**Background**

A group of machining plants loads lathes and grinders by hand. The parts weigh up to 15 kg, and two shifts a day wear people out. The group wants a six-axis jointed industrial robot with a two-jaw gripper, standing on the floor between two machines. It runs its robots itself, repairs them with its own fitters and pays for every stopped hour.

**Goals**

- Carry a 15 kg part whose centre of mass lies 200 mm ahead of the tool face.
- Reach at least 1,400 mm from the vertical axis to the wrist centre, and turn at least 280° about that axis.
- Move the three arm axes at 90°/s or more and the three wrist axes at 100°/s or more.
- Return to a taught point within 0.3 mm.
- Grip parts 20 to 65 mm across, and keep hold if the air supply fails.
- Stay put when power fails, and survive a full-speed run into the end of travel of any arm axis.
- Let one fitter exchange any motor within an hour, with the robot on its foundation.

**Constraints**

- 300 robots a year, at a cost to make of at most €30,000 each without the control cabinet, which is a separate project.
- At most 500 kg, for the plants' hoists.
- The foot, with its sockets, stands within a 1,000 mm square and is held by M20 stud anchors.
- Tool face to ISO 9409-1-80-6-M8.
- Supplies on site: 400 V three-phase and air at 5 bar.
- Coolant mist and swarf, 5 to 40 °C.
- The maker has a general machine shop with gear cutting, grinding, sheet metal, painting and assembly. Foundries, forges, moulders, spring makers and drive suppliers are within reach.

## Design

**What 15 kg does to each joint**

I start with the arm's length. A link of 800 mm and a forearm of 790 mm put the wrist centre 1,590 mm from the vertical axis, and the tool face lies 134 mm further on. At full stretch the part is 1,590 + 134 + 200 = 1,924 mm out. It loads the shoulder with 15 × 9.81 × 1.924 = 283 N m, the elbow with 165 N m and the wrist's bend axis with 49 N m. The arm's own weight matters more: I estimate 1,470 N m at the shoulder in all, still to be measured.

Hydraulic drives would be small for that torque. They would also bring a power pack, and leaks for the plant's fitters to chase. The site has 400 V, so I take electric servomotors, each with a spring-applied brake that closes when power fails. To keep the spares shelf short there are only two sizes: 9.5 N m for waist, shoulder and elbow, and 2.4 N m for the three wrist axes.

A 100:1 strain wave reducer alone would give the shoulder 9.5 × 100 × 0.8 = 760 N m. A toothed belt from 32 to 48 teeth ahead of it makes that 1,140 N m, and at 3,000 rpm still 120°/s. It also moves the motor 239 mm below the axis, where it can be unbolted without touching the joint. But 1,140 is less than 1,470, so the weight must be balanced. A counterweight 0.5 m behind the axis would need 910 / (9.81 × 0.5) = 186 kg, which breaks the mass limit. A bought hydropneumatic cylinder pulls with 6 kN on a 160 mm crank. With the arm level its lever is 152 mm, so it takes about 910 N m and leaves about 560 for the motor.

The elbow has the same belt ratio and motor, with a reducer rated 611 N m. The part asks 165 N m of it, and wrist and gripper, about 25 kg at 0.9 m, some 220 more.

**Two cheeks, two beams**

A link hung on one side of a column would be simpler to cast. But each end of the shoulder's travel has two polyurethane buffers of 30 kN. On a one-sided joint that blow would reach the reducer's bearing 154 mm off centre, as a moment of up to 60 × 0.154 = 9 kN m. So the link arm is two hollow beams between two column cheeks, and the forearm swings in the link's fork. The reducer carries one side of each joint. A hollow trunnion in a ball bearing carries the other; that bearing floats, so the reducer alone locates the link.

Cheeks, link arm, forearm, motor housing, wrist body and head are sand castings in A356 aluminium, heat-treated. Iron with the same walls would weigh 2.7 times as much, and the drives would have to swing it. A metal mould for a hollow link 1.2 m long is hard to repay at 300 a year; wooden patterns and cores suit the price aim. For the same reason both cheeks come from one pattern. The base doesn't move, so it is cast iron.

**Weight behind the elbow**

Each wrist motor weighs about 7 kg. Three of them at the wrist would add 21 × 9.81 × 0.79 = 163 N m at the elbow, as much as the part itself. I put them behind the elbow, where they balance the forearm, and drive the wrist through three concentric shafts: a 32 mm tube for roll, a 22 mm tube for bend and a 12 mm shaft for the flange. Bevel gears and side belts carry the last two on, one to the bend axis and one past it to the flange, each to its own strain wave reducer. The price is coupling: when roll or bend turns, the controller must correct the axes beyond.

The 12 mm shaft runs at 3,000 rpm over 0.99 m between bearings. Free over that length it would whirl at about 1,500 rpm. A bronze bush at mid-length ties it to the stiffer bend tube. By a rough estimate the two together whirl at about 3,700 rpm; that leaves some 20% and is still to be tested.

The reducers are rated 137 N m for roll, 96 for bend and 47 for the flange. Bend needs about 60 with the gripper's own weight.

**Play at the waist**

A crossed-roller slewing bearing with 104 teeth cut on its outer ring carries the turntable. A 25:1 right-angle gearbox drives it through a 17-tooth pinion, 153:1 in all. The end stops hold the waist's drive to 1,000 N m, as the list below shows, so the pinion passes 1,000 × 17/104 = 163 N m, against 240 rated. Its bearing sees 5.1 kN, against 12.

The mesh needs 0.2 mm of backlash to run. At the part that would be 0.2 × 1,924/208 = 1.9 mm, far outside the 0.3 mm asked. A preloaded twin drive would need a second motor and gearbox. Instead a loose second wheel under the pinion is sprung with 15 N m against the opposite tooth flanks. That is 92 N m at the waist, enough to rest without play. The gearbox's own 2 arcmin remain: 0.18 mm at the part.

The gearbox slides in an oblong seat, and a screw in the turntable's rim sets the mesh and later takes up wear.

One lug in the base and a dog under the turntable stop the waist at ±161°, a degree beyond the controller's limit. The four anchors stand 589 by 275 mm apart. With the arm out over the long side, an estimated tilting moment of 3,820 N m pulls two studs with 3,820 / (2 × 0.275) = 6.9 kN each; in the worst oblique direction one stud takes about 7.7 kN. At the shoulder's front stop two buffers of 30 kN, 270 mm from the axis, can make that moment 16,200 N m: 29 kN a stud, obliquely 33. Whether studs and floor hold it must be worked out before release.

**Cables, air and the grip**

Power and signal cables enter at the base, loop in a well that takes up the waist's turn, and rise through the middle of the slewing bearing. They pass shoulder and elbow inside the trunnions, with bores of 80 and 54 mm, so there they twist instead of bending. The gripper's air hoses and sensor lead run outside, where they are quick to replace, and pass the wrist as one retractile coil.

The bought gripper moves each jaw 8 mm. Stepped pads extend that: the four treads take 15–31, 29–45, 43–59 and 57–73 mm. At 1,000 N a jaw and a friction of 0.5 the rubber linings hold 1,000 N. A double check valve on the gripper traps the air.

**Building and opening it**

The column is built on the turntable, with stops and waist drive, then lowered onto the slewing bearing. Link arm with balancer, reducer, trunnion, belt and covers follow; then the forearm in the same way. The wrist is built on the bench, and its two inner shafts slide in from the front.

Five motors sit on slotted plates, which tension the belts or set the flange's gear mesh; the waist motor bolts to its gearbox. The arm must be propped before a shoulder or elbow motor comes off, because its brake leaves with it; the second brake asked for below shouldn't guard a fitter alone. Setting pins through waist, shoulder, elbow, bend and flange find zero again; the roll has marker screws. All six motors wear one moulded cap, so 1,800 a year share the mould.

**Check against the brief**

The model doesn't yet have the second brakes and their sensors, which this list asks for at shoulder and elbow before release.

- Payload: met by calculation for the drives; the castings' fatigue strength is still to be calculated. The balanced shoulder needs about 560 of 1,140 N m at full stretch and, by estimate, some 620 with the link leaning 60° and the forearm level; the elbow about 385 of 610, the bend about 60 of 96. The shoulder figure rests on estimated weights.
- Reach and turn: met, 1,590 mm against 1,400 and 320° against 280°.
- Speed: met, 92°/s at the waist and 110 at shoulder and elbow, against 90; 120, 120 and 180°/s at the wrist, against 100.
- Repeatability: to be tested. The gearbox alone uses 0.18 of the 0.3 mm; what belts and reducers add has yet to be worked out.
- Grip: the opening is met, 15 to 73 mm for parts of 20 to 65. But parts over 31 mm sit on a tread only 11 mm deep, with 7 mm of lining, so the hold there is to be tested. The largest also sit about 50 mm beyond the 200 mm of the brief, which adds some 8 N m at shoulder, elbow and bend. Holding without air is to be tested too, also on oily parts, where friction may fall below 0.5. If all brakes close at full speed the part asks 770 N; below a friction of 0.39 it slips, and needs vee-shaped pads or a stronger gripper.
- Power failure: missed if a belt tears, otherwise to be tested. The shoulder's brake holds 20 × 150 = 3,000 N m, but it sits ahead of the belt, so a torn belt frees the axis. Before release, shoulder and elbow each need a second spring-applied brake, on the reducer's input shaft, and a sensor there that closes it when the belt tears. Still to be worked out are the brake's size and seat, how far the arm drops before it closes, and a new way for the gripper's hoses, which cross both joints at that spot. The wrist's brakes sit ahead of belts too; what holds the part when one of those tears is also to be settled.
- End stops: to be tested on all three arm axes, with their drives still pushing. At 110°/s the waist would carry about ½ × 260 × 1.92² = 479 J, with the inertia estimated, and at the 28 × 153 × 0.9 = 3,860 N m that its motor can give, the drive would add about 3,860 × 0.035/0.313 = 432 J over the buffer's 35 mm. That makes 911 J where the buffer takes 490, and buffers long enough for it would hit the base's wall. So the waist's amplifier is limited to 92°/s and 1,000 N m: ½ × 260 × 1.61² = 337 J and 1,000 × 0.035/0.313 = 112 J make 449. That margin is thin: the inertia may come out 12% above the estimate, no more, or the torque limit must come down. It also rests on the amplifier's two limits, so they must be checked whenever that amplifier is exchanged. Shoulder and elbow still lack such a sum. Their drives alone add up to 2,900 × 0.03/0.22 = 395 J to two buffers of 420, and 1,270 × 0.016/0.238 = 85 J to one of 220; if the moving arm and rotors bring more than the rest, longer buffers are needed.
- Motor exchange in an hour: to be tested.
- Mass: estimated at 420 kg; to be weighed.
- Foot: met. The air inlet reaches 410 mm from the axis, where 500 is allowed, and the hoses tied at the turntable's rim about 440.
- Anchors: M20 fits, its hold at the shoulder's stop is open, and no stud may end higher than 42 mm above the floor, because the dog passes over it at 45 mm.
- Tool face: met for holes, dowel, recess and rim. The flange is 140 mm across, and a tool that centres on the standard's 100 mm rim wouldn't fit over that, so its front 8 mm are turned down to 100. The hose clip is screwed to the step behind them.
- Supplies: 400 V feeds the cabinet. The 1,000 N a jaw needs the full 5 bar at the gripper, and regulator and valve take some of it, so the grip on site air is to be tested.
- Mist, swarf and temperature: to be tested. The reducers and the main bearings of waist, shoulder and elbow are sealed.
- Cost: not costed; parts and labour must first be priced against the €30,000. Sand castings, the shared cheek pattern, two motor sizes and one cap serve it.

One limit stays with the controller. It must bar two corners of the combined travel: leaning far back with the forearm raised, where the wrist motors meet the balancer, and leaning far forward with the elbow folded, where the wrist meets turntable or floor. Each program must also keep the gripper off column and floor.

design.py (build123d, millimetres) builds the pieces and their assembly, and ends with product, the parts list, where each made piece names the folder of its shop programs. Its other words: bodies: what moves as one, the first standing still; joins: how the copies of a body hold; joints: a tree, each at 0 in the pose drawn; loops: pins that close a linkage; couples: gears, screws, belts and cables; cables: drawn only; order: each copy with the way it comes from, and how far; show: about six seconds of the product at work; stands: false if it is held, hung or bolted down; mounted: what a wall, door or bench holds; yearly: how many are made in a year; spec: the ratings, loads, sizes and flows of such a product; drives: what moves each axis; tools: tool points with their payload. Part 1 of 6:

FILE: design.py
"""Six-axis jointed industrial robot for 15 kg, with an in-line wrist and a two-jaw air gripper.

Links are drawn in side view: X to the rear, Y up, Z along their joint's axis. Round pieces are drawn about Z.
"""
from functools import cache
from math import acos, asin, atan2, cos, degrees, hypot, pi, radians, sin, sqrt, tan

from build123d import *


SHOULDER_HEIGHT, LINK_LENGTH, FOREARM_LENGTH, FLANGE_DISTANCE = 480, 800, 790, 134
LINK_LEAN, FOREARM_RISE, WRIST_BEND = 1, 9.5, 39

# Shop sizes
STOCK, DRAFT, LEAD_IN, PLAY = 3, 1.5, 0.5, 0.05
JOURNAL, SLIP, WIDE_PILOT = 0.005, -0.01, -0.09  # on the radius: k5 under a bearing, g6 under a hub, the play of pilots over 90
SLOPE = tan(radians(DRAFT))
PITCH = {3: 0.5, 4: 0.7, 5: 0.8, 6: 1, 8: 1.25, 10: 1.5, 12: 1.75, 14: 2, 16: 2, 20: 2.5, 25: 1.5}
CLEARANCE = {3: 3.4, 4: 4.5, 5: 5.5, 6: 6.6, 8: 9, 10: 11, 12: 13.5, 14: 15.5, 16: 17.5, 20: 22}
CAP_HEAD = {3: 5.5, 4: 7, 5: 8.5, 6: 10, 8: 13, 10: 16, 12: 18, 14: 21, 16: 24}
HEX_KEY = {3: 2.5, 4: 3, 5: 4, 6: 5, 8: 6, 10: 8, 12: 10, 14: 12, 16: 14}
COUNTERBORE = {4: 8, 5: 10, 6: 11, 8: 15, 10: 18, 12: 20, 16: 26}
KEYS = {12: (4, 1.5), 19: (6, 2.5), 20: (4, 2.2), 30: (4, 2.2)}  # by shaft: a key's width and how far it stands out; the two tubes have shallow seats
KEY_LENGTH, KEY_ROOM = 12, 0.3
EDGE_BREAK, SPOT_D, SPOT_DEPTH = 0.3, 11, 1.5  # the chamfer on open cut edges; the spot face under a closing screw's head
DOWEL_FLOAT = 1  # each way: beside a pilot or a first dowel, a dowel stands in a slot that points there, and fixes the angle alone
# An axis is zeroed with a setting pin through both its links; that picks the resolver's turn, and the resolver gives the angle
ZERO_HOLE, WRIST_ZERO_HOLE, ZERO_DEPTH = 8.1, 5.1, 8
# End stops are polyurethane blocks on a steel foot. At 30 kN the waist's has taken 490 J in 35 mm, the shoulder's 420 J in 30 mm, the elbow's 220 J in 16 mm
BUFFER_SIZE, WAIST_BUFFER, BUFFER_FOOT, BUFFER_LENGTH, SHORT_BUFFER = (50, 35), (60, 30, 75), 4, 65, 35

# Base and waist
BASE_R, BASE_HEIGHT, BASE_WALL = 375, 77, 8
SEAT_R, SEAT_HEIGHT, CHANNEL_WIDTH = (166, 202), 26, 70
PILOT_R, PILOT_TOP = 150, 30  # the rim that centres the slewing ring: its inner radius and its top
SOLE_R, SOLE_HEIGHT, DRAIN_CIRCLE = 295, 2, 500
# Four M20 stud anchors, each sunk in a broad rib. Washer, nut and two threads stand 26 over the seat, 5 under the waist's dog; no stud may end higher than 42 above the floor
ANCHOR_CIRCLE, ANCHOR_ANGLE, ANCHOR_HEIGHT, ANCHOR_SEAT, ANCHOR_RIB, RIB_HEIGHT = 650, 25, 14, 44, 120, 23
ACCESS_D = 42  # with the waist at zero, as delivered, one such hole stands over each anchor
SOCKET_X, SOCKET_HEIGHT, SOCKET_FACE, SOCKET_PAD, INLET_THREAD = (-62, 0, 62), 39, 383, (200, 26), 20  # power, air and signal
SOCKET_FLANGE, SOCKET_SCREWS, SOCKET_HOLE, SOCKET_BACK, SOCKET_DEPTH = 63.5, (49.2, 49.2), 50, 14, 32  # MIL-DTL-5015 box receptacle, shell 36
GUARD_Y, GUARD_SIZE, GUARD_SCREWS = 272, (180, 90), (156, 66)
DOG_SCREW_PITCH, DOG_RADIUS = 90, 338
WAIST_STOP, STOP_RADIUS, STOP_LUG_FROM, STOP_LUG_TOP = 161, 313, 284, 72
DOG_PLATE, DOG_MIDDLE, DOG_POCKET, DOG_LUG = (124, 67, 17), -19.5, 12, 30
WAIST_ZERO, WAIST_ZERO_R, ZERO_SLOT = -70, 345, 12  # the base takes the setting pin in a radial slot, which fixes the angle alone
SLEW_HEIGHT, SLEW_RING, SLEW_BORE, SLEW_RACE, SLEW_DOWEL = 57, 50, 240, 318, (10, 24)
SLEW_OUTER_CIRCLE, SLEW_INNER_CIRCLE = 368, 280
WAIST_MODULE, WAIST_TEETH, PINION_TEETH, PINION_WIDTH, GEARBOX_RATIO = 4, 104, 17, 28, 25
# The gearbox slides in an oblong seat: a screw in the turntable's rim pushes the pinion into mesh, and later takes up its wear
WAIST_BACKLASH, MESH_SHIFT = 0.1, 0.75  # each wheel's backlash; the 0.2 of the mesh leaves 0.27 of radial room for hardening, runout and heat
# Under the pinion a loose wheel is sprung against the ring's other flanks. Its 15 N m are 92 at the axis, twice the friction there, so the waist rests without play
SCISSOR_WIDTH, SCISSOR_BORE, SCISSOR_ROOM, CARRIER_FLANGE, CARRIER_PILOT = 8, 36, 6.8, (52, 3), 4
SCISSOR_TURN = degrees(WAIST_BACKLASH / (WAIST_MODULE * PINION_TEETH / 2))
SPRING_R, SPRING_BAR, SPRING_WIND, SPRING_PIN, SPRING_PIN_SUNK = 22.5, (8, 6), 3.5, (5, 12), 7  # the C spring is spread 3.5 degrees: 670 N, 470 MPa
MESH_PIN, MESH_HOLE, MESH_THREAD, MESH_SCREW_LENGTH = (10, 80), 10.3, 28, 20
SPUR_BACKLASH, GEAR_HUB_R, GEAR_SCREW_Z, CENTRE_GEAR_BORE = 0.08, 16.5, -5, 10
PINION_Y = WAIST_MODULE * (WAIST_TEETH + PINION_TEETH) / 2
GEARBOX_FLANGE, GEARBOX_PILOT, GEARBOX_SCREWS, PINION_DROP = (140, 104, 20), 90, (112, 76), 22
BELL_FACE, BELL_THICK, BELL_D, BELL_WINDOW = 74, 14, 192, 196  # the gearbox's own motor flange
SPLINES, SPLINE_ROOT, SPLINE_TIP, SPLINE_WIDTH = 8, 32, 36, 6  # ISO 14, 8 x 32 x 36
BOX_X, BOX_SIZE, BOX_FLOOR = -235, (110, 220, 80), 8
TABLE_R, TABLE_UNDER, TABLE_TOP, TABLE_HOLE = 390, 80, 100, 130
RISERS = ((22, -38, 16), (42, 4, 8), (24, 34, 14))  # where the power trunk, air hose and signal trunk come up, and their diameters
REGULATOR_X, REGULATOR_SIZE = 195, (50, 80, 52)
BLANKING_R, BLANKING_ANGLES = 362, (-102, -90, -78)

# Column
CHEEK_IN, CHEEK_OUT, CHEEK_WALL, CHEEK_LIP, CHEEK_FOOT = 170, 300, 10, 16, 22
CHEEK_HALF_IN, CHEEK_HALF_OUT, CHEEK_EDGE = 323, 250, 12
ROOF_R, ROOF_ANGLE = 220, 30
FOOT_Y = TABLE_TOP - SHOULDER_HEIGHT
EYE_Y, EYE_Z = 231, 216
COVER, LID = 15, 2
ARCH_R, ARCH_BOTTOM, ARCH_SCREW_R, ARCH_SCREW_Y = 191, -368, 173, (-177, -349)
WINDOW_R, WINDOW_BOTTOM = 156, -332
ARCH_LID_R, ARCH_LID_BOTTOM = 95, -90
JACKING_HOLE_AT, EDGE_PADS = (-ARCH_SCREW_R, -205), ((-1, 36), (1, 36), (-1, -60))
SERVICE_SIZE, SERVICE_WINDOW, SERVICE_Y, SERVICE_SCREWS = (118, 268), (78, 200), -226, (96, 244)
GLAND_X, GLAND_Y, CHEEK_TIE_PAD = 217, (-10, -58), (28, 180)
CHEEK_SCREW_AT, SIGHT_HOLE, SIGHT_AT, PLUG_THREAD = (226, 72), 18, ((-99, -108), (119, -131)), 10  # the capped holes look at the shoulder's and the elbow's belt
LOOM_HOLE, LOOM_HOLE_AT = 60, (100, -310)
BOARD_SIZE, BOARD_SCREWS, MIDDLE_POST_Y, BOARD_RISE = (70, 190), (60, 180), -13, 15
BOARD_THICK, BOARD_HOLE, HEADERS = 1.6, 4.3, ((29, 11), (29, 40), (29, 56), (29, 75), (-29, 3), (-29, -50), (29, -50), (14, -12))
VALVE_AT, VALVE_SCREW_PITCH = (178, -220), 32
GAUGE_ANGLE, GAUGE_R, SEGMENT_R, SEGMENT_ANGLES, SEGMENT_THICK = 42, 254, (186, 272), (12, 52), 8
SHOULDER_ZERO = -19  # the link arm's lean when it is zeroed
SHOULDER_STOPS = ((102, 270), (-82, 220))  # the lean at which both beams meet their buffers, and how far along them
POST_X, POST_Z, POST_THICK, POST_FOOT, POST_SCREW_PITCH = (-195, 228), 129, 30, 84, 52

# Counterbalance
TRUNNION_X, TRUNNION_Y, CRANK = 420, -285, 160
BALANCER_SPAN = hypot(TRUNNION_X, TRUNNION_Y)
BALANCER_ANGLE = degrees(atan2(TRUNNION_Y, TRUNNION_X))
BALANCER_R, BALANCER_BACK, BALANCER_NOSE, ROD_D = 77, -64, 250, 28
BALANCER_BORE = 40  # ISO 3320; the accumulator takes the oil of the whole stroke
BALANCER_STROKE, PISTON_THICK, BUSH_D, EYE_BUSH, TRUNNION_BUSH = 240, 30, 34, 30, 15
LUG_IN, LUG_THICK, LUG_END, LUG_HALF, LUG_SCREW_X = 83, 30, 452, 52, (250, 295, 340)
PIVOT_D, PIN_D, LUG_THREAD = 45, 30, 28
PIN_ACCESS_D = 40  # with the link arm upright, the crank pin comes out through the cheek

# Link arm
GAP, BEAM_OUT, HUB_OUT, FORK_OUT, LINK_WALL = 97, 145, 160, 172, 10
HUB_R, SHANK_HALF, FORK_R, FORK_HALF, FORK_FLARE, FORK_START = 202, 122, 192, 134, 398, 466
DRUM_R, HUB_SEAT_R = 105, 92
FORK_LIP, FORK_RIM = 15, 36
FORK_COVER_INSET, FORK_LID_R, FORK_LID_CIRCLE, CENTRE_CAP = 5, 128, 238, 60
FORK_SCREWS = ((-120, 120), (120, 120), (-152, -88), (144, -151), (-116, -302), (116, -302))
ELBOW_GAUGE_AT, ELBOW_GAUGE_TURN, GAUGE_SIZE, GAUGE_SCREW_PITCH = (-144, -181), 100, (62, 30, 16), 34
GAUGE_PAD, GAUGE_PAD_OUT = (72, 40), 8
ELBOW_ZERO, ELBOW_STOPS = -78, ((71, 290), (-92, 238))  # the forearm's angles from square to the link arm; each stop with its place along the fork's flank
BRACKET_TAIL, BRACKET_HEAD, BRACKET_PLATE, BRACKET_SUNK, BRACKET_FLOOR, BRACKET_PAD, ELBOW_BUFFER_Z = 65, 20, 15, 9.5, 79, 65, 116
PLATE_SIZE, PLATE_Y, PLATE_SCREWS, PLATE_WINDOW = (176, 186), 343, (158, 144), (120, 146)
LINK_GLAND_Y, LINK_GLAND_Z, LINK_SCREW_DROP = (354, 384), 121, 337
TIE_PADS = ((0, 170, 0), (-90, -5, LID), (86, -46, LID))

# Forearm: stations along X from the elbow, with top, bottom, half width and corner radius
FOREARM_ROWS = ((-406, 81, -81, 81, 76), (-300, 105, -108, 86, 30), (160, 224, -212, 86, 16))
FOREARM_FRONT, FOREARM_BACK, FOREARM_HALF, FOREARM_WALL = -406, 160, 86, 8
RECESS_D, RECESS_FLOOR, RECESS_WALL, RECESS_RIM = 172, 62, 18, 204  # the casting lies on this rim and on the ribs while it is milled
INSPECTION_PLUG_AT, DRAIN_PLUG_X, PANEL_SCREW_AT, CREST_SCREW_X = (-221, -49), -338, (-268, -12), (-330, -184, -123)
PANEL_HEIGHT, PANEL_RIB = 2.5, 5
HATCH_X, HATCH_SIZE, HATCH_WINDOW, HATCH_SCREWS = -240, (116, 90), (72, 50), (96, 68)
LOOM_EXIT_X, HOSE_TIE_X = -22, -286
HOUSING_BACK, HOUSING_TOP, HOUSING_BOTTOM, HOUSING_WALL, HOUSING_END = 300, 276, -212, 7, 16
MOTOR_PITCH, SPUR_MODULE, MOTOR_TEETH, CENTRE_TEETH, SPUR_WIDTH = 165, 1.5, 25, 19, 11
MOTOR_OFFSET = SPUR_MODULE * (MOTOR_TEETH + CENTRE_TEETH) / 2
MOTOR_Y = (MOTOR_OFFSET + MOTOR_PITCH, MOTOR_OFFSET - MOTOR_PITCH, MOTOR_OFFSET)  # roll, bend, flange
WRIST_BOX_AT, WRIST_BOX_SIZE, LEAD_HOLE, LEAD_EXIT_AT = (204, 228), (56, 84, 32), 32, (245, -52)
ROLL_BELT_X, BEND_BELT_X, SPUR_X = 228, 248, 286
GEAR_CASE_X, GEAR_CASE_FLOOR, GEAR_CASE_D, GEAR_CASE_BORE, GEAR_CASE_FLANGE, GEAR_CASE_CIRCLE, GEAR_CASE_SUNK = 268, 15, 130, 106, (152, 7), 141, 4.5
NEEDLE_D, NEEDLE_WIDTH, SEAL_WIDTH = 16, 10, 3
SHAFT_POCKET = (27, 12.5)  # in the gear case's floor, for the end of the motor's shaft
STEADY_D, STEADY_LENGTH, TUBE_SOCKET, TUBE_GRIP = 16, 16, (18, 30), 0.04  # the bend tube's joint and the bush in it

# Motors
MAIN_PLATE, MAIN_PLATE_SCREWS, MAIN_PILOT, MAIN_CIRCLE, MAIN_WINDOW = (210, 196, 16), (180, 160), 130, 165, 140
MAIN_LENGTH, MAIN_SHAFT, MAIN_SHAFT_LENGTH, KEY_WIDTH, KEY_TOP = 166, 24, 64, 8, 15.3
WRIST_PLATE, WRIST_PLATE_SCREWS, WRIST_PILOT, WRIST_CIRCLE, WRIST_WINDOW = (150, 150, 12), (120, 120), 95, 115, 134
WRIST_MOTOR_LENGTH = 86
WRIST_SHAFT, WRIST_SHAFT_LENGTH, WRIST_KEY = 19, 40, 32  # IEC 60072 shaft end, the same on all three motors
WRIST_MOTOR_X, MOTOR_HUB_R, HUB_NOSE, HUB_RELIEF = HOUSING_BACK + WRIST_PLATE[2], 19, (29, 4), 26  # each hub's nose stops on the shaft's shoulder
FLANGE_CIRCLE, FLANGE_THREAD = 39, 10  # of the bend motor's pulley
MOTOR_SHIFT = 3  # each way, in the plate's slots: it tensions a belt, or sets a mesh
CAP_STEPS = ((0, 60.5), (32, 59.5), (34, 56), (72, 54.5), (74, 49), (125, 46), (132, 44))
CAP_WALL, CAP_FLUTES, CAP_SPIGOT, CAP_SCREW_Z, CAP_LID_R = 3.5, 18, 56, 9, 42
CAP_FILLET, GATE_R, GATE_SUNK, GATE_HOLE = 2, 8, 1, 7  # the inside corners, and the dimple under the lid where the gate is drilled out

# Strain-wave units, from the output face: (diameter, bolt circle, thread, screws) of output and flange,
# the case's pilot, and the stations of case, flange face, flange back and end
SHOULDER_UNIT = dict(output=(160, 110, 16, 8), flange=(260, 236, 10, 12), pilot=210, stations=(10, 46, 68, 108), shaft=24)
ELBOW_UNIT = dict(output=(120, 84, 14, 8), flange=(190, 174, 8, 12), pilot=156, stations=(8, 55, 69, 77), shaft=24)
ROLL_UNIT = dict(output=(84, 66, 6, 8), flange=(138, 126, 5, 8), pilot=113, stations=(5, 14, 24, 56), shaft=32)
BEND_UNIT = dict(output=(72, 37, 6, 8), flange=(124, 114, 4, 12), pilot=104, stations=(4, 17, 22, 25), shaft=12)
HAND_UNIT = dict(output=(62, 36, 6, 6), flange=(107, 97, 4, 8), pilot=86, stations=(3, 16, 23, 23), shaft=12)
SHOULDER_FACE, ELBOW_FACE, ROLL_FACE, BEND_FACE, TWIST_FACE = 154, 58, 297, 33, 120
SHOULDER_LAND, ELBOW_LAND = SHOULDER_FACE + SHOULDER_UNIT["stations"][1], ELBOW_FACE + ELBOW_UNIT["stations"][1]
# Far trunnions: pilot, flange, bolt circle, thread, bore, seat on the link
SHOULDER_TRUNNION = dict(pilot=146, flange=196, circle=170, thread=10, bore=80, seat=157)
ELBOW_TRUNNION = dict(pilot=116, flange=152, circle=134, thread=8, bore=54, seat=RECESS_FLOOR)
TRUNNION_FLANGE, BEARING_FLOAT = 12, 1.5
SHOULDER_SPOT, ELBOW_SPOT = (32, 137), (30, 46)  # spot faces under the output screws' washers: diameter and station
BEARINGS = {6001: (12, 28, 8), 6004: (20, 42, 12), 6804: (20, 32, 7), 6006: (30, 55, 13), 6014: (70, 110, 20), 6020: (100, 150, 24)}

# Toothed belts: pitch, pitch line to tip, groove radius, groove depth, pulley width, belt width, back
HTD8, HTD5, HTD5_SLIM = (8, 0.69, 2.7, 3.4, 31, 25, 2.2), (5, 0.57, 1.65, 2.1, 18, 12, 1.6), (5, 0.57, 1.65, 2.1, 15, 9, 1.6)
MAIN_MOTOR_TEETH, MAIN_DRIVEN_TEETH, REAR_TEETH, WRIST_TEETH, PULLEY_RIM = 32, 48, 36, 24, 2
PULLEY_HUB, HUB_SCREW_Z, TOOTH_SCREW_Z = 16, -8, 8
SHOULDER_BELT_SPAN, ELBOW_BELT_SPAN, PULLEY_GAP = 239, 231, 3
IDLER_TEETH, IDLER_THROW, IDLER_AT, IDLER_SEAT = 22, 4, ((67, 5.6), (76, 5.6)), 16

# Wrist: stations along X from the wrist centre
WRIST_R, WRIST_HALF, WRIST_GAP, WRIST_SIDE, WRIST_COVER_HEIGHT = 84, 50, 39, 50, 30
NECK_FRONT, NECK_BACK, RING_BACK, ROLL_BACK = 176, 288, 300, 358
NECK_R, BAND_R, NECK_FLANGE, NECK_CIRCLE, NECK_WALL, NECK_BORE, BODY_CIRCLE, BODY_PILOT = 68, 81, 12, 149, 12, 96, 76, 52
NECK_PLUG_X, NECK_PAD, ZERO_THREAD = 220, 62, 10
NECK_SCREW_X, NECK_SEAM, WRIST_NIPPLE_X, DISH_SCREW_X = 191, (184, 185), 128, 102
BEND_SHAFT_X, TWIST_SHAFT_X = 127.5, 115
WRIST_COVER_SCREWS = ((-73, 0), (40, 62), (40, -62), (163, 38), (163, -38))
WRIST_COVER_SEAT = 10
MITRE_MODULE, MITRE_TEETH, MITRE_TOE, MITRE_BACK, MITRE_HUB, MITRE_SCREW = 1.5, 24, 15, 32, 24, 22.3
TUBE_MITRE_HUB, TUBE_MITRE_SCREW, TUBE_MITRE_RELIEF = 32, 34.5, (26, 21.5, 24.5)  # the keyway's run-out groove: diameter, from, to
CARTRIDGE_D, CARTRIDGE_FLANGE, CARTRIDGE_CIRCLE, CARTRIDGE_NOSE, CARTRIDGE_TOP = 50, 71, 61, 26, 55
WRIST_PULLEY_Z, CROSS_SHAFT, SHAFT_FLAT = 59, 12, 0.8
CROSS_COLLAR, SPACER_D, END_WASHER, END_GAP = (15, 2), 16, (16, 1.5), 0.5  # a shaft ends short of the face that its end screw clamps
HEAD_R, HEAD_HALF, DISH_R, DISH_BACK, DISH_FRONT = 48, 36, 72, 87, 108
HEAD_BEARING_Z, HEAD_SHAFT_SEATS = 29, (40, 89)
BEND_ZERO_AT, TWIST_ZERO_AT = (-58, 30), (-52, 30)
BEARINGS[6810] = (50, 65, 7)
FLANGE_R, TOOL_CIRCLE, TOOL_RECESS, RECESS_DEPTH, FLANGE_SUNK = 70, 80, 50, 6, 4.2  # holes, recess and rim to ISO 9409-1-80-6-M8
TOOL_RIM = (100, 8)  # the rim that a tool may centre on: its diameter and length

# Gripper: stations from the tool flange
ADAPTER_D, ADAPTER_THICK, BARREL_D, TIE_RODS = 98, 14, 52, (44, 50)
GUIDE_FROM, GUIDE_TO, GUIDE_SIZE = 88, 166, (60, 74)
JAW_STROKE, JAW_Z, JAW_OPEN, JAW_SCREW_PITCH, JAW_THREAD = 8, 126, 45.5, 20, 17
FINGER_FROM, FINGER_TO, FINGER_SIZE = 94, 258, (36, 12)
PAD_FROM, PAD_HEIGHT, PAD_WIDTH, PAD_SCREWS, PAD_STEP, PAD_STEPS = 194, 30, 22, (204, 222), (11, 7), 3
LINING, STEP_LINING = 1.5, 7  # the rubber on each tread: its thickness, and its length on a step

# Both hoses and the switch's lead pass the wrist's far side as one retractile coil, clipped to rear band, neck and tool flange
COIL_R, COIL_STANDOFF, COIL_TURNS, BUNDLE = 25, 88, (5, 6, 4), ((-3.1, 1.6), (3.1, 1.6), (0, -3.1))
CLIP_X, CLIP_BORE, CLIP_WIDTH, CLIP_REACH, CLIP_RISE, CLIP_FOOT, CLIP_THREAD = (378, 218, 122), 14, 9, 13, 8.5, 1, 8.5


# Frames of the links, and turns within them
DOWN, FLIP, FORWARD, AFT = Rot(180, 0, 0), Rot(0, 180, 0), Rot(0, -90, 0), Rot(0, 90, 0)
UPWARD, DOWNWARD = Rot(-90, 0, 0), Rot(90, 0, 0)
SIDES = [Location(), FLIP]
COLUMN = Pos(0, 0, SHOULDER_HEIGHT) * Rot(90, 0, 0)
LINK = COLUMN * Rot(0, 0, -LINK_LEAN)
FORK = LINK * Pos(0, LINK_LENGTH)
FOREARM = FORK * Rot(0, 0, LINK_LEAN - FOREARM_RISE)
WRIST = FOREARM * Pos(-FOREARM_LENGTH, 0)
HEAD = WRIST * Rot(0, 0, WRIST_BEND)
TOOL = HEAD * FORWARD * Pos(0, 0, FLANGE_DISTANCE)
BALANCER = COLUMN * Pos(TRUNNION_X, TRUNNION_Y) * Rot(0, 0, BALANCER_ANGLE + 180)
CRANK_PIN = Rot(0, 0, BALANCER_ANGLE + LINK_LEAN) * Pos(CRANK, 0)


def up(z):
    return Pos(0, 0, z)


def polar(r, angle):
    return r * cos(radians(angle)), r * sin(radians(angle))


def on(*chain):
    """Every product of the given places, each of which may be a list."""
    places = [Location()]
    for link in chain:
        places = [a * b for a in places for b in (link if isinstance(link, list) else [link])]
    return places


def spots(points):
    return [Pos(x, y) for x, y in points]


def bolt_circle(d, count, start=None):
    return spots(polar(d / 2, (180 / count if start is None else start) + 360 * k / count) for k in range(count))


def corners(size):
    return spots((i * size[0] / 2, j * size[1] / 2) for i in (-1, 1) for j in (-1, 1))


def pair(pitch):
    return spots([(-pitch / 2, 0), (pitch / 2, 0)])


def output_holes(unit):
    return bolt_circle(unit["output"][1], unit["output"][3])


def flange_holes(unit):
    return bolt_circle(unit["flange"][1], unit["flange"][3])


def forearm_edge(x, column):
    """A frame on the crest of the forearm's top (column 1) or bottom (2), Z outward."""
    a, b = FOREARM_ROWS[:2] if x < FOREARM_ROWS[1][0] else FOREARM_ROWS[1:]
    rate = (b[column] - a[column]) / (b[0] - a[0])
    return Pos(x, a[column] + rate * (x - a[0])) * Rot(0, 0, degrees(atan2(rate, 1))) * (UPWARD if column == 1 else DOWNWARD)


def flank_angle(r, bottom, half):
    """Where a flank that runs down to (half, bottom) leaves a circle of radius r."""
    return degrees(atan2(bottom, half) + acos(r / hypot(half, bottom)))


FORK_FLANK = flank_angle(FORK_R, FORK_FLARE - LINK_LENGTH, SHANK_HALF)


def shoulder_stop(k):
    """The seat of a shoulder buffer in the column's side view, Z toward the beam."""
    lean, station = SHOULDER_STOPS[k]
    return Rot(0, 0, lean) * Pos(0, station) * (AFT if lean > 0 else FORWARD) * up(POST_Z * SLOPE - SHANK_HALF - BUFFER_LENGTH) * Rot(0, 0, 90)


def post_screws(k):
    return on(Pos(POST_X[k], FOOT_Y), pair(POST_SCREW_PITCH), DOWNWARD)


def elbow_stop(k):
    """The seat of an elbow buffer in the forearm's side view: X toward the fork's flank, Z to the far side."""
    angle, station = ELBOW_STOPS[k]
    turn, side = (180 - FORK_FLANK, 1) if angle > 0 else (FORK_FLANK, -1)
    return Rot(0, 0, turn - angle) * Pos(FORK_R - ELBOW_BUFFER_Z * SLOPE + SHORT_BUFFER, side * station) * FLIP


# Hole patterns that two pieces share, Z out of the face
SOCKETS = on(Pos(0, SOCKET_FACE, 0) * Rot(DRAFT - 90, 0, 0), spots((x, -SOCKET_HEIGHT) for x in SOCKET_X))
DRAINS = on(up(BASE_WALL), spots(polar(DRAIN_CIRCLE / 2, a + turn) for turn in (0, 180) for a in (45, 60, 120, 135)))
ANCHOR_TURNS = [Rot(0, 0, turn + i * ANCHOR_ANGLE) for turn in (0, 180) for i in (-1, 1)]
ANCHORS, GUARD_POSTS = on(ANCHOR_TURNS, Pos(ANCHOR_CIRCLE / 2, 0)), on(Pos(0, GUARD_Y), corners(GUARD_SCREWS))
MESH_SCREW = up((TABLE_UNDER + TABLE_TOP) / 2) * UPWARD
RACE_NIPPLE, MESH_NIPPLE = Pos(SLEW_INNER_CIRCLE / 2, 0), Pos(*polar(WAIST_MODULE * WAIST_TEETH / 2, 20))
RING_DOWEL, RING_SLOT_DEPTH = Pos(SLEW_OUTER_CIRCLE / 2, 0), 14
BLANKING_SCREWS = on(up(TABLE_TOP), spots(polar(BLANKING_R, a) for a in BLANKING_ANGLES))
EARTH_STUDS = [Pos(-115, 315, BASE_WALL), Pos(-140, 95, TABLE_TOP)]
DOG = Pos(-DOG_RADIUS, 0, TABLE_UNDER + DOG_POCKET) * Rot(0, 0, 90)
DOG_BUFFERS = on(Pos(0, STOP_RADIUS - DOG_RADIUS, -DOG_PLATE[2] - WAIST_BUFFER[1] / 2), [AFT, FORWARD], up(DOG_LUG / 2) * Rot(0, 0, 90))
FOOT_SCREWS = [Pos(x, FOOT_Y, z) * DOWNWARD for x, z in ((-255, 205), (255, 205), (-180, 260), (180, 260), (-90, 205), (90, 205))]
FOOT_DOWELS = [Pos(x, FOOT_Y, 205) * DOWNWARD for x in (-170, 170)]
FOOT_HOLES, FOOT_SLOTS = (on(COLUMN, SIDES, at * up(TABLE_TOP - TABLE_UNDER)) for at in FOOT_DOWELS)  # in the turntable
FOOT_DOWEL_D, HOUSING_DOWEL_D, TOOL_DOWEL_D = 10, 8, 8
LUG_SCREWS = [Pos(x, FOOT_Y, LUG_THICK / 2) * DOWNWARD for x in LUG_SCREW_X]
LUGS = [up(LUG_IN), up(-LUG_IN - LUG_THICK)]
LUG_SET_SCREW = Pos(TRUNNION_X, TRUNNION_Y, LUG_THICK / 2) * UPWARD
ARCH_SCREWS = spots([polar(ARCH_SCREW_R, a) for a in (0, 60, 120, 180)] + [(i * ARCH_SCREW_R, y) for i in (-1, 1) for y in ARCH_SCREW_Y])
ARCH_LID_SCREWS = spots([polar(ARCH_LID_R - 9, a) for a in (45, 135)] + [(i * (ARCH_LID_R - 9), ARCH_LID_BOTTOM + 11) for i in (-1, 1)])
BEVEL_ANGLE = degrees(atan2(CHEEK_OUT - CHEEK_IN - CHEEK_EDGE, CHEEK_HALF_IN - CHEEK_HALF_OUT))
SERVICE_FACES = [Pos(i * (CHEEK_HALF_IN + CHEEK_HALF_OUT) / 2, SERVICE_Y, (CHEEK_IN + CHEEK_EDGE + CHEEK_OUT) / 2) * Rot(0, i * BEVEL_ANGLE, 0) for i in (-1, 1)]
CHEEK_GLANDS = [Pos(GLAND_X, y, CHEEK_OUT) for y in GLAND_Y]
BOARD_POSTS = corners(BOARD_SCREWS) + [Pos(0, MIDDLE_POST_Y)]
EYE = Pos(0, EYE_Y, EYE_Z) * UPWARD
POST_SIDES = [up(POST_Z), up(-POST_Z)]
VALVE_SCREWS = on(Pos(-16, 0) * Rot(0, 0, 90), pair(VALVE_SCREW_PITCH))
SEGMENT_SCREWS = spots(polar(SEGMENT_R[0] + 10, 90 - a) for a in (SEGMENT_ANGLES[0] + 8, SEGMENT_ANGLES[1] - 8))
SHOULDER_GAUGE = Rot(0, 0, -GAUGE_ANGLE) * Pos(0, GAUGE_R)
ELBOW_GAUGE = Pos(*ELBOW_GAUGE_AT) * Rot(0, 0, ELBOW_GAUGE_TURN)
LINK_GLANDS = [Pos(-SHANK_HALF + LINK_GLAND_Z * SLOPE, y, LINK_GLAND_Z) * Rot(0, DRAFT - 90, 0) for y in LINK_GLAND_Y]
LINK_SCREW = Pos(0, LINK_LENGTH) * Rot(0, 0, -FORK_FLANK) * Pos(LINK_GLAND_Z * SLOPE - FORK_R, -LINK_SCREW_DROP, LINK_GLAND_Z) * Rot(0, DRAFT - 90, 0)
HATCH = forearm_edge(HATCH_X, 2) * up(-2)
FOREARM_PLUGS = [Pos(*INSPECTION_PLUG_AT, FOREARM_HALF + PANEL_HEIGHT), forearm_edge(DRAIN_PLUG_X, 2)]
FOREARM_SCREWS = [Pos(*PANEL_SCREW_AT, FOREARM_HALF + PANEL_HEIGHT), *[forearm_edge(x, 1) for x in CREST_SCREW_X]]
CHEEK_SCREW, WRIST_VENT, DISH_SCREW = Pos(*CHEEK_SCREW_AT, CHEEK_OUT), Pos(WRIST_NIPPLE_X, WRIST_HALF + 1) * UPWARD, Pos(-DISH_SCREW_X, 0, DISH_R)
BRACKET_SCREWS, BRACKET_SEAT = spots((BRACKET_TAIL - 13, y) for y in (-12, 12)), up(ELBOW_BUFFER_Z) * AFT * Rot(0, 0, 90)
HOUSING_SCREWS = [Pos(0, y, z) * AFT for y in (MOTOR_Y[0] - 20, MOTOR_Y[2] + 20, MOTOR_Y[1] - 20) for z in (-44, 44)]
HOUSING_DOWELS = [Pos(FOREARM_BACK, y) * AFT for y in (-100, 120)]
HOUSING_SLOT, HOUSING_SLOT_DEPTH = HOUSING_DOWELS[1] * DOWN * Rot(0, 0, 90), 11
HOUSING_BOSSES = spots((FOREARM_BACK + 45, y) for y in (HOUSING_TOP - 8, HOUSING_BOTTOM + 8))
HOUSING_LID_SCREWS = HOUSING_BOSSES + spots((HOUSING_BACK - 7, y) for y in (HOUSING_TOP - 30, MOTOR_OFFSET + MOTOR_PITCH / 2, MOTOR_OFFSET - MOTOR_PITCH / 2, HOUSING_BOTTOM + 32))
BAND_SCREWS = bolt_circle(ROLL_UNIT["flange"][1], 8, 0)
ZERO_SCREWS = [[up(z) * Rot(0, 0, a) * Pos(0, BAND_R) * UPWARD for a in (11, 169)] for z in (ROLL_BACK + 7, (NECK_BACK + RING_BACK) / 2)]
BAND_CLIP, NECK_CLIP, FLANGE_CLIP = Pos(BAND_R, 0, CLIP_X[0]) * AFT, Pos(NECK_R, 0, CLIP_X[1]) * AFT, Pos(-FLANGE_R, 0, CLIP_X[2]) * FORWARD
WRIST_BOX = Pos(*WRIST_BOX_AT, -FOREARM_HALF) * DOWN
CARTRIDGES = [Pos(BEND_SHAFT_X, 0) * FLIP, Pos(TWIST_SHAFT_X, 0), Location()]
WRIST_NIPPLE, HEAD_PLUG = Pos(WRIST_NIPPLE_X, -WRIST_HALF - 1) * DOWNWARD, Pos(0, -HEAD_R) * DOWNWARD
IDLERS = [side * Pos(*at, WRIST_SIDE) for side, at in zip((Location(), DOWN), IDLER_AT)]
CAP_SCREWS = [Rot(0, 0, a) * Pos(0, 0, CAP_SCREW_Z) * AFT for a in (60, 180, 300)]
GATE = up(CAP_STEPS[-1][0] - 1 - GATE_SUNK)
TOOL_SCREWS, TOOL_DOWEL = bolt_circle(TOOL_CIRCLE, 6, 30), Pos(TOOL_CIRCLE / 2, 0)


# Features
def place(tool, places, mode=Mode.SUBTRACT):
    """Cuts (or adds) a copy of the tool at each place."""
    add([at * tool for at in on(places)], mode=mode)


def turned(profile, chamfers=LEAD_IN):
    """A body of revolution about Z from (radius, z) corners; square outside corners get a lead-in."""
    points, count = [], len(profile)
    area = sum(a[0] * b[1] - b[0] * a[1] for a, b in zip(profile, [*profile[1:], profile[0]]))
    for k, corner in enumerate(profile):
        p, before, after = Vector(*corner), Vector(*profile[k - 1]), Vector(*profile[(k + 1) % count])
        u, v = p - before, after - p
        if chamfers and p.X > 0 and u.cross(v).Z * area > 0 and abs(u.dot(v)) < 1e-6 and min(u.length, v.length) > 2.5 * chamfers:
            points += [p - u.normalized() * chamfers, p + v.normalized() * chamfers]
        else:
            points.append(p)
    with BuildPart() as body:
        with BuildSketch(Plane.XZ):
            Polygon(*points[::1 if area > 0 else -1], align=None)
        revolve(axis=Axis.Z)
    return body.part


def rod(d, z0, z1, chamfers=0):
    return turned([(0, z0), (d / 2, z0), (d / 2, z1), (0, z1)], chamfers)


def sleeve(bore, d, z0, z1, chamfers=0):
    return turned([(bore / 2, z0), (d / 2, z0), (d / 2, z1), (bore / 2, z1)], chamfers)


def boss(d, z0, z1, angle=5):
    """A cast boss, d across at its face z1 and wider at its root z0."""
    return turned([(0, z0), (d / 2 + abs(z1 - z0) * tan(radians(angle)), z0), (d / 2, z1), (0, z1)], 0)


def slab(sketch, z0, z1, taper=0, radius=0, both=False):
    """A sketch drawn from z0 to z1, narrowing by the taper, with rounded edges at z1 or at both ends."""
    with BuildPart() as body:
        extrude(up(z0) * sketch, amount=z1 - z0)
        if taper:
            walls = [f for f in body.faces() if abs(f.normal_at().Z) < 0.5]
            draft(walls, Plane((0, 0, z0), z_dir=(0, 0, z1 - z0)), taper)
        if radius:
            ends = body.faces().filter_by(Plane.XY).sort_by(Axis.Z, reverse=z1 < z0)
            fillet([e for f in (ends if both else ends[-1:]) for e in f.edges()], radius)
    return body.part


def block(x0, x1, y0, y1, z0, z1):
    return Solid.make_box(x1 - x0, y1 - y0, z1 - z0, Plane((x0, y0, z0)))


def outline(points):
    """A polygon from (x, y) or (x, y, corner radius), counter-clockwise."""
    with BuildSketch() as sketch:
        Polygon(*[p[:2] for p in points], align=None)
        for p in points:
            if len(p) > 2:
                fillet(sketch.vertices().sort_by_distance((*p[:2], 0))[0], p[2])
    return sketch.sketch


def rounded(size, radius):
    with BuildSketch() as sketch:
        RectangleRounded(size[0], size[1], radius)
    return sketch.sketch


def arch(r, bottom, corner, half=None):
    """A round head of radius r whose flanks run down to a square end, `half` to each side."""
    half = half or r
    touch = polar(r, flank_angle(r, bottom, half))
    with BuildSketch() as sketch:
        with BuildLine():
            Polyline((-touch[0], touch[1]), (-half, bottom), (half, bottom), touch)
            ThreePointArc(touch, (0, r), (-touch[0], touch[1]))
        make_face()
        if corner:
            fillet(sketch.vertices().group_by(Axis.Y)[0], corner)
    return sketch.sketch


def face_off(places):
    """Machines away all that stands above the XY plane of each place."""
    for at in on(places):
        place(block(-1500, 1500, -1500, 1500, 0, 300), at)


def spigot(d):
    """The radius of a pilot that slides into a bore of that size."""
    return d / 2 + (WIDE_PILOT if d > 90 else 2 * SLIP)


def bearing_seat(number):
    """The N6 bore that grips a bearing's outer ring."""
    d = BEARINGS[number][1]
    return d - (0.012 if number == 6804 else 0.02)


def gable(at):
    """Two planes that give an end face its draft from the parting at z = 0."""
    return on(at, [Rot(0, i * DRAFT, 0) for i in (-1, 1)])


def drill(places, d, depth):
    place(rod(d, -depth, 0.5), places)


def seat(places, d, depth):
    """A bored seat with a lead-in."""
    place(turned([(0, -depth), (d / 2, -depth), (d / 2, -LEAD_IN), (d / 2 + LEAD_IN, 0), (d / 2 + LEAD_IN, 0.01), (0, 0.01)], 0), places)


def dowel_slot(d):
    with BuildSketch() as slot:
        SlotCenterToCenter(2 * DOWEL_FLOAT, d)
    return slot.sketch


def slot_seat(places, d, depth):
    """A dowel's slot along X, with a lead-in."""
    place(slab(dowel_slot(d), 0, -depth), places)
    place(slab(dowel_slot(d + 2 * LEAD_IN), 0, -2 * LEAD_IN, 45), places)


def clear(places, thread, depth, sunk=0):
    """Clearance holes, counterbored `sunk` deep."""
    drill(places, CLEARANCE[thread], depth)
    if sunk:
        drill(places, COUNTERBORE[thread], sunk)


def tap(places, thread, depth, blind=True):
    """Tapped holes at the major diameter; a blind one is drilled three pitches deeper."""
    core, end = (thread - PITCH[thread]) / 2, -depth - 3 * PITCH[thread]
    tip = [(0, end - 0.6 * core), (core, end), (core, -depth)] if blind else [(0, -depth)]
    place(turned([*tip, (thread / 2, -depth), (thread / 2, 0.5), (0, 0.5)], 0), places)


def keyway(z0, z1):
    """DIN 6885 keyway of the 24 mm shafts."""
    place(block(0, KEY_TOP, -KEY_WIDTH / 2, KEY_WIDTH / 2, z0, z1), Location())


def key(z0, z1):
    place(block(0, KEY_TOP - 0.3, 0.01 - KEY_WIDTH / 2, KEY_WIDTH / 2 - 0.01, z0, z1), Location(), Mode.ADD)


def flat(d, z0, z1):
    """The flat that drives a D-shaped bore, toward -X."""
    place(block(-d, SHAFT_FLAT - d / 2, -d, d, z0, z1), Location())


def radial(r, z):
    """The place of a small key, or of the set screw over it."""
    return Pos(-r, 0, z) * FORWARD


def small_key(d, length=KEY_LENGTH, play=0.02):
    """A square DIN 6885 A key for a shaft of that size, its back at z = 0."""
    width = KEYS[d][0]
    with BuildSketch() as plan:
        SlotOverall(length - play, width - play)
    return slab(plan.sketch, 0, -width)


def on_key(d, z, length=0):
    """A key's place, or that of a set screw of that length whose tip is on the key."""
    return radial(d / 2 + KEYS[d][1] + length, z)


def key_seats(d, *stations):
    place(small_key(d, play=0), [on_key(d, z) for z in stations])


def small_keyway(d, z0, z1):
    width, proud = KEYS[d]
    place(block(-d / 2 - proud - KEY_ROOM, 0, -width / 2, width / 2, z0, z1), Location())


def set_screw_hole(d, r, z, thread=5):
    """From the outside of a hub down to its key: the key drives, the screw only keeps the hub from sliding."""
    tap(radial(r, z), thread, r - d / 2 + 1, blind=False)


def involute(module, teeth, backlash, addendum):
    """A 20 degree spur gear's outline with a tooth on +X; its roots are rounded as a DIN 867 hob leaves them."""
    pitch, nose, pressure = module * teeth / 2, 0.3 * module, radians(20)
    base, tip, sunk = pitch * cos(pressure), pitch + addendum, 1.25 * module - nose
    land = (pi * module / 2 + backlash) / 2 - sunk * tan(pressure) - nose / cos(pressure)
    unrolled = lambda r: tan(acos(base / r)) - acos(base / r)
    root = []
    for a in map(radians, (90, 60, 40, 28, 22)):
        across, out = sunk / tan(a) + nose * cos(a), pitch - sunk - nose * sin(a)
        root.append((hypot(across, out), 180 / teeth - degrees(atan2(across, out) - (sunk / tan(a) - land) / pitch)))
    radii = [base + (tip - base) * t for t in (0.2, 0.4, 0.7, 1)]
    flank = root + [(r, degrees((pi * module / 2 - backlash) / (2 * pitch) + unrolled(pitch) - unrolled(r))) for r in radii]
    with BuildLine() as tooth:
        for side in (-1, 1):
            Spline(*[polar(r, side * angle) for r, angle in flank])
        ThreePointArc(polar(tip, -flank[-1][1]), (tip, 0), polar(*flank[-1]))
        ThreePointArc(polar(*root[0]), polar(root[0][0], 180 / teeth), polar(root[0][0], 360 / teeth - root[0][1]))
    return Face(Wire([Rot(0, 0, 360 * k / teeth) * edge for k in range(teeth) for edge in tooth.edges()]))


# Standard parts
@cache
def hexagon(across, z0, z1):
    with BuildPart() as body:
        with BuildSketch(Plane.XY.offset(z0)):
            RegularPolygon(across / 2, 6, major_radius=False)
        extrude(amount=z1 - z0)
    return body.part


def shank(d, length):
    return [(0, -length), (d / 2 - min(0.12 * d, 0.6), -length), (d / 2, min(0.12 * d, 0.6) - length), (d / 2, 0)]


@cache
def make_cap_screw(d, length, head=None):
    r, head = CAP_HEAD[d] / 2, head or d
    with BuildPart() as screw:
        add(turned([*shank(d, length), (r, 0), (r, head - 0.1 * d), (r - 0.09 * d, head), (0, head)], 0))
        add(hexagon(HEX_KEY[d] - (head < d), 0.45 * head, head), mode=Mode.SUBTRACT)
    return screw.part


@cache
def make_button_screw(d, length):
    with BuildPart() as screw:
        add(turned([*shank(d, length), (0.95 * d, 0), (0.95 * d, 0.08 * d), (0.86 * d, 0.22 * d), (0.4 * d, 0.55 * d), (0, 0.55 * d)], 0))
        add(hexagon(0.6 * d, 0.15 * d, d), mode=Mode.SUBTRACT)
    return screw.part


@cache
def make_set_screw(d, length):
    with BuildPart() as screw:
        add(turned([*shank(d, length), (0, 0)], 0))
        add(hexagon(d / 2, -0.39 * min(length, 2 * d), 0), mode=Mode.SUBTRACT)
    return screw.part


@cache
def make_dowel(d, length):
    return rod(d, 0, length, d / 10)


@cache
def make_washer(bore, d, thick):
    return sleeve(bore, d, 0, thick)


@cache
def make_bearing_ring(number, outer):
    """One ring of a sealed ball bearing; the balls count with the outer ring."""
    bore, d, width = BEARINGS[number]
    race = bore + 0.32 * (d - bore)
    return sleeve(race + 2 * PLAY, d, 0, width, 0.3) if outer else sleeve(bore, race, 0, width)


def make_floating_ring(number, outer, groove=3):
    """One ring of a floating bearing: only the balls in their groove locate the ring that slides."""
    bore, d, width = BEARINGS[number]
    race, r = (bore + 0.4 * (d - bore)) / 2 + PLAY * outer, (d if outer else bore) / 2
    return turned([(r, 0), (race, 0), *raceway(race, width / 2, -groove)[::-1], (race, width), (r, width)], 0.3)


def make_needle_bearing():
    return sleeve(CROSS_SHAFT + PLAY, NEEDLE_D, 0, NEEDLE_WIDTH, 0.3)


@cache
def make_shaft_seal():
    lip, r = (CROSS_SHAFT + PLAY) / 2, NEEDLE_D / 2
    return turned([(lip + 0.5, 0), (r, 0), (r, SEAL_WIDTH), (lip + 0.5, SEAL_WIDTH), (lip, SEAL_WIDTH / 2)], 0.3)


@cache
def make_grease_nipple():
    with BuildPart() as nipple:
        add(turned([*shank(6, 5.5), (2.2, 3), (2.2, 5), (3.25, 6.5), (3.25, 7.5), (2, 9.5), (0, 9.5)], 0))
        add(hexagon(7, 0, 3))
    return nipple.part


def make_steady_bush():
    return sleeve(CROSS_SHAFT + PLAY, STEADY_D + TUBE_GRIP, 0, STEADY_LENGTH, LEAD_IN)


@cache
def make_gland():
    with BuildPart() as gland:
        add(turned([(0, -8), (8, -8), (8, 0), (7.6, 0), (7.6, 19), (10, 19), (10, 20), (7.6, 25), (0, 25)], 0))
        add([hexagon(19, 0, 3.5), hexagon(18.5, 5.5, 19)])
        drill(up(25), 10.2, 33)
    return gland.part


@cache
def make_socket():
    r = SOCKET_HOLE / 2
    with BuildPart() as socket:
        extrude(rounded((SOCKET_FLANGE, SOCKET_FLANGE), 6), amount=3)
        add(turned([(0, -SOCKET_BACK), (r - 0.5, -SOCKET_BACK), (r - 0.5, 1), (r + 3.5, 1), (r + 3.5, 25), (r + 1, 25), (r + 1, 10), (0, 10)], 0))
        clear(on(up(3), corners(SOCKET_SCREWS)), 4, 3)
    return socket.part


def make_air_inlet():
    with BuildPart() as inlet:
        add(turned([(0, -SOCKET_BACK), (INLET_THREAD / 2, -SOCKET_BACK), (INLET_THREAD / 2, 0), (8, 0), (8, 28), (6, 28), (6, 10), (0, 10)], 0))
        add(hexagon(27, 0, 6))
    return inlet.part


@cache
def make_lifting_eye():
    with BuildPart() as eye:
        add(turned([*shank(16, 27), (17.5, 0), (17.5, 5), (11, 12), (0, 12)], 0))
        with Locations(Pos(0, 0, 33) * Rot(90, 0, 0)):
            Torus(24.5, 7)
    return eye.part


@cache
def make_screw_plug():
    with BuildPart() as plug:
        add(turned([*shank(16, 10), (12, 0), (12, 3), (0, 3)]))
        add(hexagon(8, -4, 3), mode=Mode.SUBTRACT)
    return plug.part


@cache
def make_buffer(length, size=BUFFER_SIZE):
    with BuildPart() as buffer:
        add(slab(rounded(size, 3), 0, length, radius=2))
        clear(up(length), 8, length, length - BUFFER_FOOT)
    return buffer.part


@cache
def make_grommet(wall, hole=LOOM_HOLE):
    r, end = hole / 2, -wall - 3
    return turned([(r - 2, end), (r - 0.6, end), (r + 0.6, -wall - 0.3), (r, -wall - 0.3), (r, 0), (r + 4, 0), (r + 4, 2), (r - 2, 2)], 0)


@cache
def make_hole_cap(d, wall, rim):
    r, end = d / 2, -wall - 4
    return turned([(0, 1), (r - 2, 1), (r - 2, end), (r - 0.6, end), (r + 0.4, -wall - 0.5), (r + 0.4, -wall), (r - 0.1, -wall), (r - 0.1, 0),
                   (r + rim, 0), (r + rim, 1), (r + rim - 3, 3), (0, 3)], 0)

def make_cable_entry():
    with BuildPart() as entry:
        add(make_hole_cap(TABLE_HOLE, TABLE_TOP - SEAT_HEIGHT - SLEW_HEIGHT, 5))
        for x, y, d in RISERS:
            drill(Pos(x, y, 3), d + 1, 3)
    return entry.part


@cache
def make_board_post():
    with BuildPart() as post:
        add(hexagon(7, 0, BOARD_RISE))
        tap(up(BOARD_RISE), 4, BOARD_RISE, blind=False)
    return post.part


# Motors: the mounting face at z = 0, the shaft toward -Z
# The waist motor lies on the far side of the column
def motor_tail(length):
    """The spigot for the end cap, and the rooms for rotor and bearings."""
    place(rod(2 * CAP_SPIGOT, length, length + 16), Location(), Mode.ADD)
    tap(on(up(length), CAP_SCREWS, up(CAP_SPIGOT)), 4, 9, blind=False)
    place(turned([(0, -5), (15 + PLAY, -5), (15 + PLAY, 16), (36, 16), (36, length - 6), (10 + PLAY, length - 6), (10 + PLAY, length + 16), (0, length + 16)], 0), Location())


def motor_sockets(main):
    """Where the power and the signal plug seat on a motor."""
    if main:
        return [Rot(0, 0, a) * Pos(0, 92, MAIN_LENGTH - 36) * UPWARD for a in (15, -15)]
    return [Rot(0, 0, a) * Pos(0, 70, WRIST_MOTOR_LENGTH - 9) * UPWARD for a in (110, -110)]


@cache
def make_main_motor_stator():
    with BuildPart() as case:
        add(turned([(0, -3), (MAIN_PILOT / 2 - 0.02, -3), (MAIN_PILOT / 2 - 0.02, 0), (96, 0), (96, 52), (84, 52), (84, 58), (90, 58), (90, 100),
                    (79, 100), (79, MAIN_LENGTH - 10), (CAP_SPIGOT, MAIN_LENGTH - 10), (CAP_SPIGOT, MAIN_LENGTH), (0, MAIN_LENGTH)], 1))
        place(block(85, 100, -3.5, 3.5, 22, 101), [Rot(0, 0, 15 * k + 7.5) for k in range(24)])
        place(rod(26, -20, 0), motor_sockets(True), Mode.ADD)
        drill(motor_sockets(True), 16, 9)
        motor_tail(MAIN_LENGTH)
        tap(on(DOWN, bolt_circle(MAIN_CIRCLE, 4, 0)), 10, 18, blind=False)
    return case.part


@cache
def make_main_motor_shield():
    with BuildPart() as shield:
        add(sleeve(2 * CAP_SPIGOT, 160, MAIN_LENGTH - 10, MAIN_LENGTH, 1))
        drill(on(up(MAIN_LENGTH), bolt_circle(142, 4, 60)), 10, 5)
    return shield.part


@cache
def make_wrist_motor_stator():
    fins = [p for k in range(6) for p in ((74, 11.5 * k), (74, 11.5 * k + 6), (64, 11.5 * k + 6), (64, 11.5 * k + 11.5))]
    with BuildPart() as case:
        add(turned([(0, -3), (WRIST_PILOT / 2 - 0.02, -3), (WRIST_PILOT / 2 - 0.02, 0), *fins[:-1], (64, WRIST_MOTOR_LENGTH), (0, WRIST_MOTOR_LENGTH)], 1))
        place(block(68, 80, -2, 2, 7, 70), [Rot(0, 0, 30 * k + 15) for k in range(12)])
        place(rod(17, -12, 0), motor_sockets(False), Mode.ADD)
        drill(motor_sockets(False), 12, 9)
        motor_tail(WRIST_MOTOR_LENGTH)
        tap(on(DOWN, bolt_circle(WRIST_CIRCLE, 4, 0)), 6, 14, blind=False)
    return case.part


def rotor_blank(length, d, reach):
    return turned([(0, -reach), (d / 2 - 0.01, -reach), (d / 2 - 0.01, 0), (15, 0), (15, 16 + PLAY), (35, 16 + PLAY), (35, length - 6 - PLAY),
                   (10, length - 6 - PLAY), (10, length + 70), (6, length + 70), (6, length + 110), (0, length + 110)])


@cache
def make_main_motor_rotor():
    with BuildPart() as rotor:
        add(rotor_blank(MAIN_LENGTH, MAIN_SHAFT, MAIN_SHAFT_LENGTH))
        add(rod(29, HTD8[4] - 1 - MAIN_SHAFT_LENGTH, 1))
        key(2 - MAIN_SHAFT_LENGTH, 26 - MAIN_SHAFT_LENGTH)
        tap(up(-MAIN_SHAFT_LENGTH) * DOWN, 8, 19, blind=False)
    return rotor.part


@cache
def make_wrist_motor_rotor():
    with BuildPart() as rotor:
        add(rotor_blank(WRIST_MOTOR_LENGTH, WRIST_SHAFT, WRIST_SHAFT_LENGTH))
        place(small_key(WRIST_SHAFT, WRIST_KEY), on_key(WRIST_SHAFT, -WRIST_SHAFT_LENGTH / 2), Mode.ADD)
    return rotor.part


@cache
def make_motor_brake():
    return turned([(10.5, 16), (48, 16), (48, 48), (40, 48), (40, 52), (48, 52), (48, 60), (10.5, 60)])


@cache
def make_motor_resolver():
    return turned([(10.5, 60), (36, 60), (36, 95), (28, 95), (28, 118), (0, 118), (0, 111), (6.5, 111), (6.5, 71), (10.5, 71)])


def gate_dimple(z):
    return [(GATE_R + 3 * GATE_SUNK, z), (GATE_R, z - GATE_SUNK), (0, z - GATE_SUNK)]


def cap_outside():
    """The fluted outside of a motor's end cap."""
    top = CAP_STEPS[-1][0]
    with BuildPart() as cap:
        add(turned([(0, 0), *[(r, z) for z, r in CAP_STEPS], (CAP_LID_R + 0.3, top), (CAP_LID_R + 0.2, top - 1), *gate_dimple(top - 1)], 0))
        for (z0, r0), (z1, r1) in zip(CAP_STEPS[0:6:2], CAP_STEPS[1:6:2]):
            flute = Pos(r0 + 2.8, 0, z0) * Rot(0, degrees(atan2(r1 - r0, z1 - z0)), 0)
            place(rod(8, 3, z1 - z0 + 5), [Rot(0, 0, 360 * (k + 0.5) / CAP_FLUTES) * flute for k in range(CAP_FLUTES)])
    return cap.part


def cap_room():
    top = CAP_STEPS[-1][0] - 1 - CAP_WALL
    steps = [(r - CAP_WALL, max(z - CAP_WALL + 1, 0)) for z, r in CAP_STEPS[:-2]]
    crown = (CAP_LID_R, top)
    with BuildPart() as room:
        with BuildSketch(Plane.XZ):
            add(outline([(0, 0), steps[0], *[(*corner, CAP_FILLET) for corner in (*steps[1:], crown)], *gate_dimple(top)]))
        revolve(axis=Axis.Z)
    return room.part


@cache
def make_motor_cap():
    with BuildPart() as cap:
        add(cap_outside())
        add(cap_room(), mode=Mode.SUBTRACT)
        clear(on(CAP_SCREWS, up(CAP_STEPS[0][1])), 4, 6)
        drill(GATE, GATE_HOLE, CAP_WALL)
    return cap.part


@cache
def make_cap_lid():
    with BuildPart() as lid:
        with BuildSketch():
            Circle(CAP_LID_R)
        extrude(amount=LID)
    return lid.part


@cache
def make_motor_plug(thread):
    """An angled plug; its lead leaves toward +X."""
    with BuildPart() as plug:
        add(turned([(0, -8), (thread / 2, -8), (thread / 2, 0), (0.7 * thread, 0), (0.7 * thread, 1.9 * thread), (0, 1.9 * thread)], 1))
        place(rod(thread, 0, 1.3 * thread, 1), up(1.2 * thread) * AFT, Mode.ADD)
    return plug.part


def motor_plate(size, pilot, circle, thread, screws, fixing):
    """The slotted plate that adapts a motor to its casting; the motor sits on top."""
    with BuildPart() as plate:
        with BuildSketch():
            RectangleRounded(size[0], size[1], 8)
            with Locations(*corners(screws)):
                SlotCenterToCenter(2 * MOTOR_SHIFT, CLEARANCE[fixing], rotation=90, mode=Mode.SUBTRACT)
        extrude(amount=size[2])
        seat(up(size[2]), pilot, size[2])
        clear(on(DOWN, bolt_circle(circle, 4, 0)), thread, size[2], thread + 0.5)
    return plate.part


@cache
def make_main_motor_plate():
    return motor_plate(MAIN_PLATE, MAIN_PILOT, MAIN_CIRCLE, 10, MAIN_PLATE_SCREWS, 10)


@cache
def make_wrist_motor_plate():
    return motor_plate(WRIST_PLATE, WRIST_PILOT, WRIST_CIRCLE, 6, WRIST_PLATE_SCREWS, 8)


# Strain-wave units: the output face at z = 0, the input toward +Z
def raceway(r, z, size):
    """The vee of a crossed-roller bearing."""
    return [(r, z - size), (r + size, z), (r, z + size)]


def unit_sizes(unit):
    """Output radius and depth, the flexspline's radius, and where the toothed zone starts and ends."""
    end = unit["stations"][3]
    return unit["output"][0] / 2, round(0.3 * end + 4), round(0.38 * unit["pilot"]), round(0.62 * end), round(0.88 * end)


def make_reducer_output(unit):
    """Output flange with the flexspline cup."""
    r, depth, cup, _, end = unit_sizes(unit)
    hole = 13 if unit is ROLL_UNIT else 0
    with BuildPart() as output:
        add(turned([(hole, 0), (r - 0.02, 0), *raceway(r - 0.02, (unit["stations"][0] + depth) / 2, depth / 5), (r - 0.02, depth), (cup - 4, depth), (cup - 4, depth + 1),
                    (cup, depth + 1), (cup, end), (cup - 1, end), (cup - 1, depth + 2), (hole, depth + 2)], 0.3))
        tap(on(DOWN, output_holes(unit)), unit["output"][2], depth - 1, blind=False)
    return output.part


def make_reducer_case(unit):
    """Circular spline, outer bearing ring and input cover."""
    r, depth, cup, start, end = unit_sizes(unit)
    nose, face, back, length = unit["stations"]
    pilot, rim, hub = spigot(unit["pilot"]), spigot(unit["flange"][0]), unit["shaft"] / 2 + 4 + PLAY
    tail = [(pilot - 4, back), (pilot - 4, length)] if length > back else []
    with BuildPart() as case:
        add(turned([(r + 0.03, nose), (pilot, nose), (pilot, face), (rim, face), (rim, back), *tail, (hub, length), (hub, end + 0.3), (cup + 0.1, end + 0.3),
                    (cup + 0.1, start), (cup + 3, start), (cup + 3, depth + 0.5), (r + 0.03, depth + 0.5),
                    *raceway(r + 0.03, (nose + depth) / 2, depth / 5)[::-1]], 0.3))
        clear(on(up(back), flange_holes(unit)), unit["flange"][2], back - face)
    return case.part
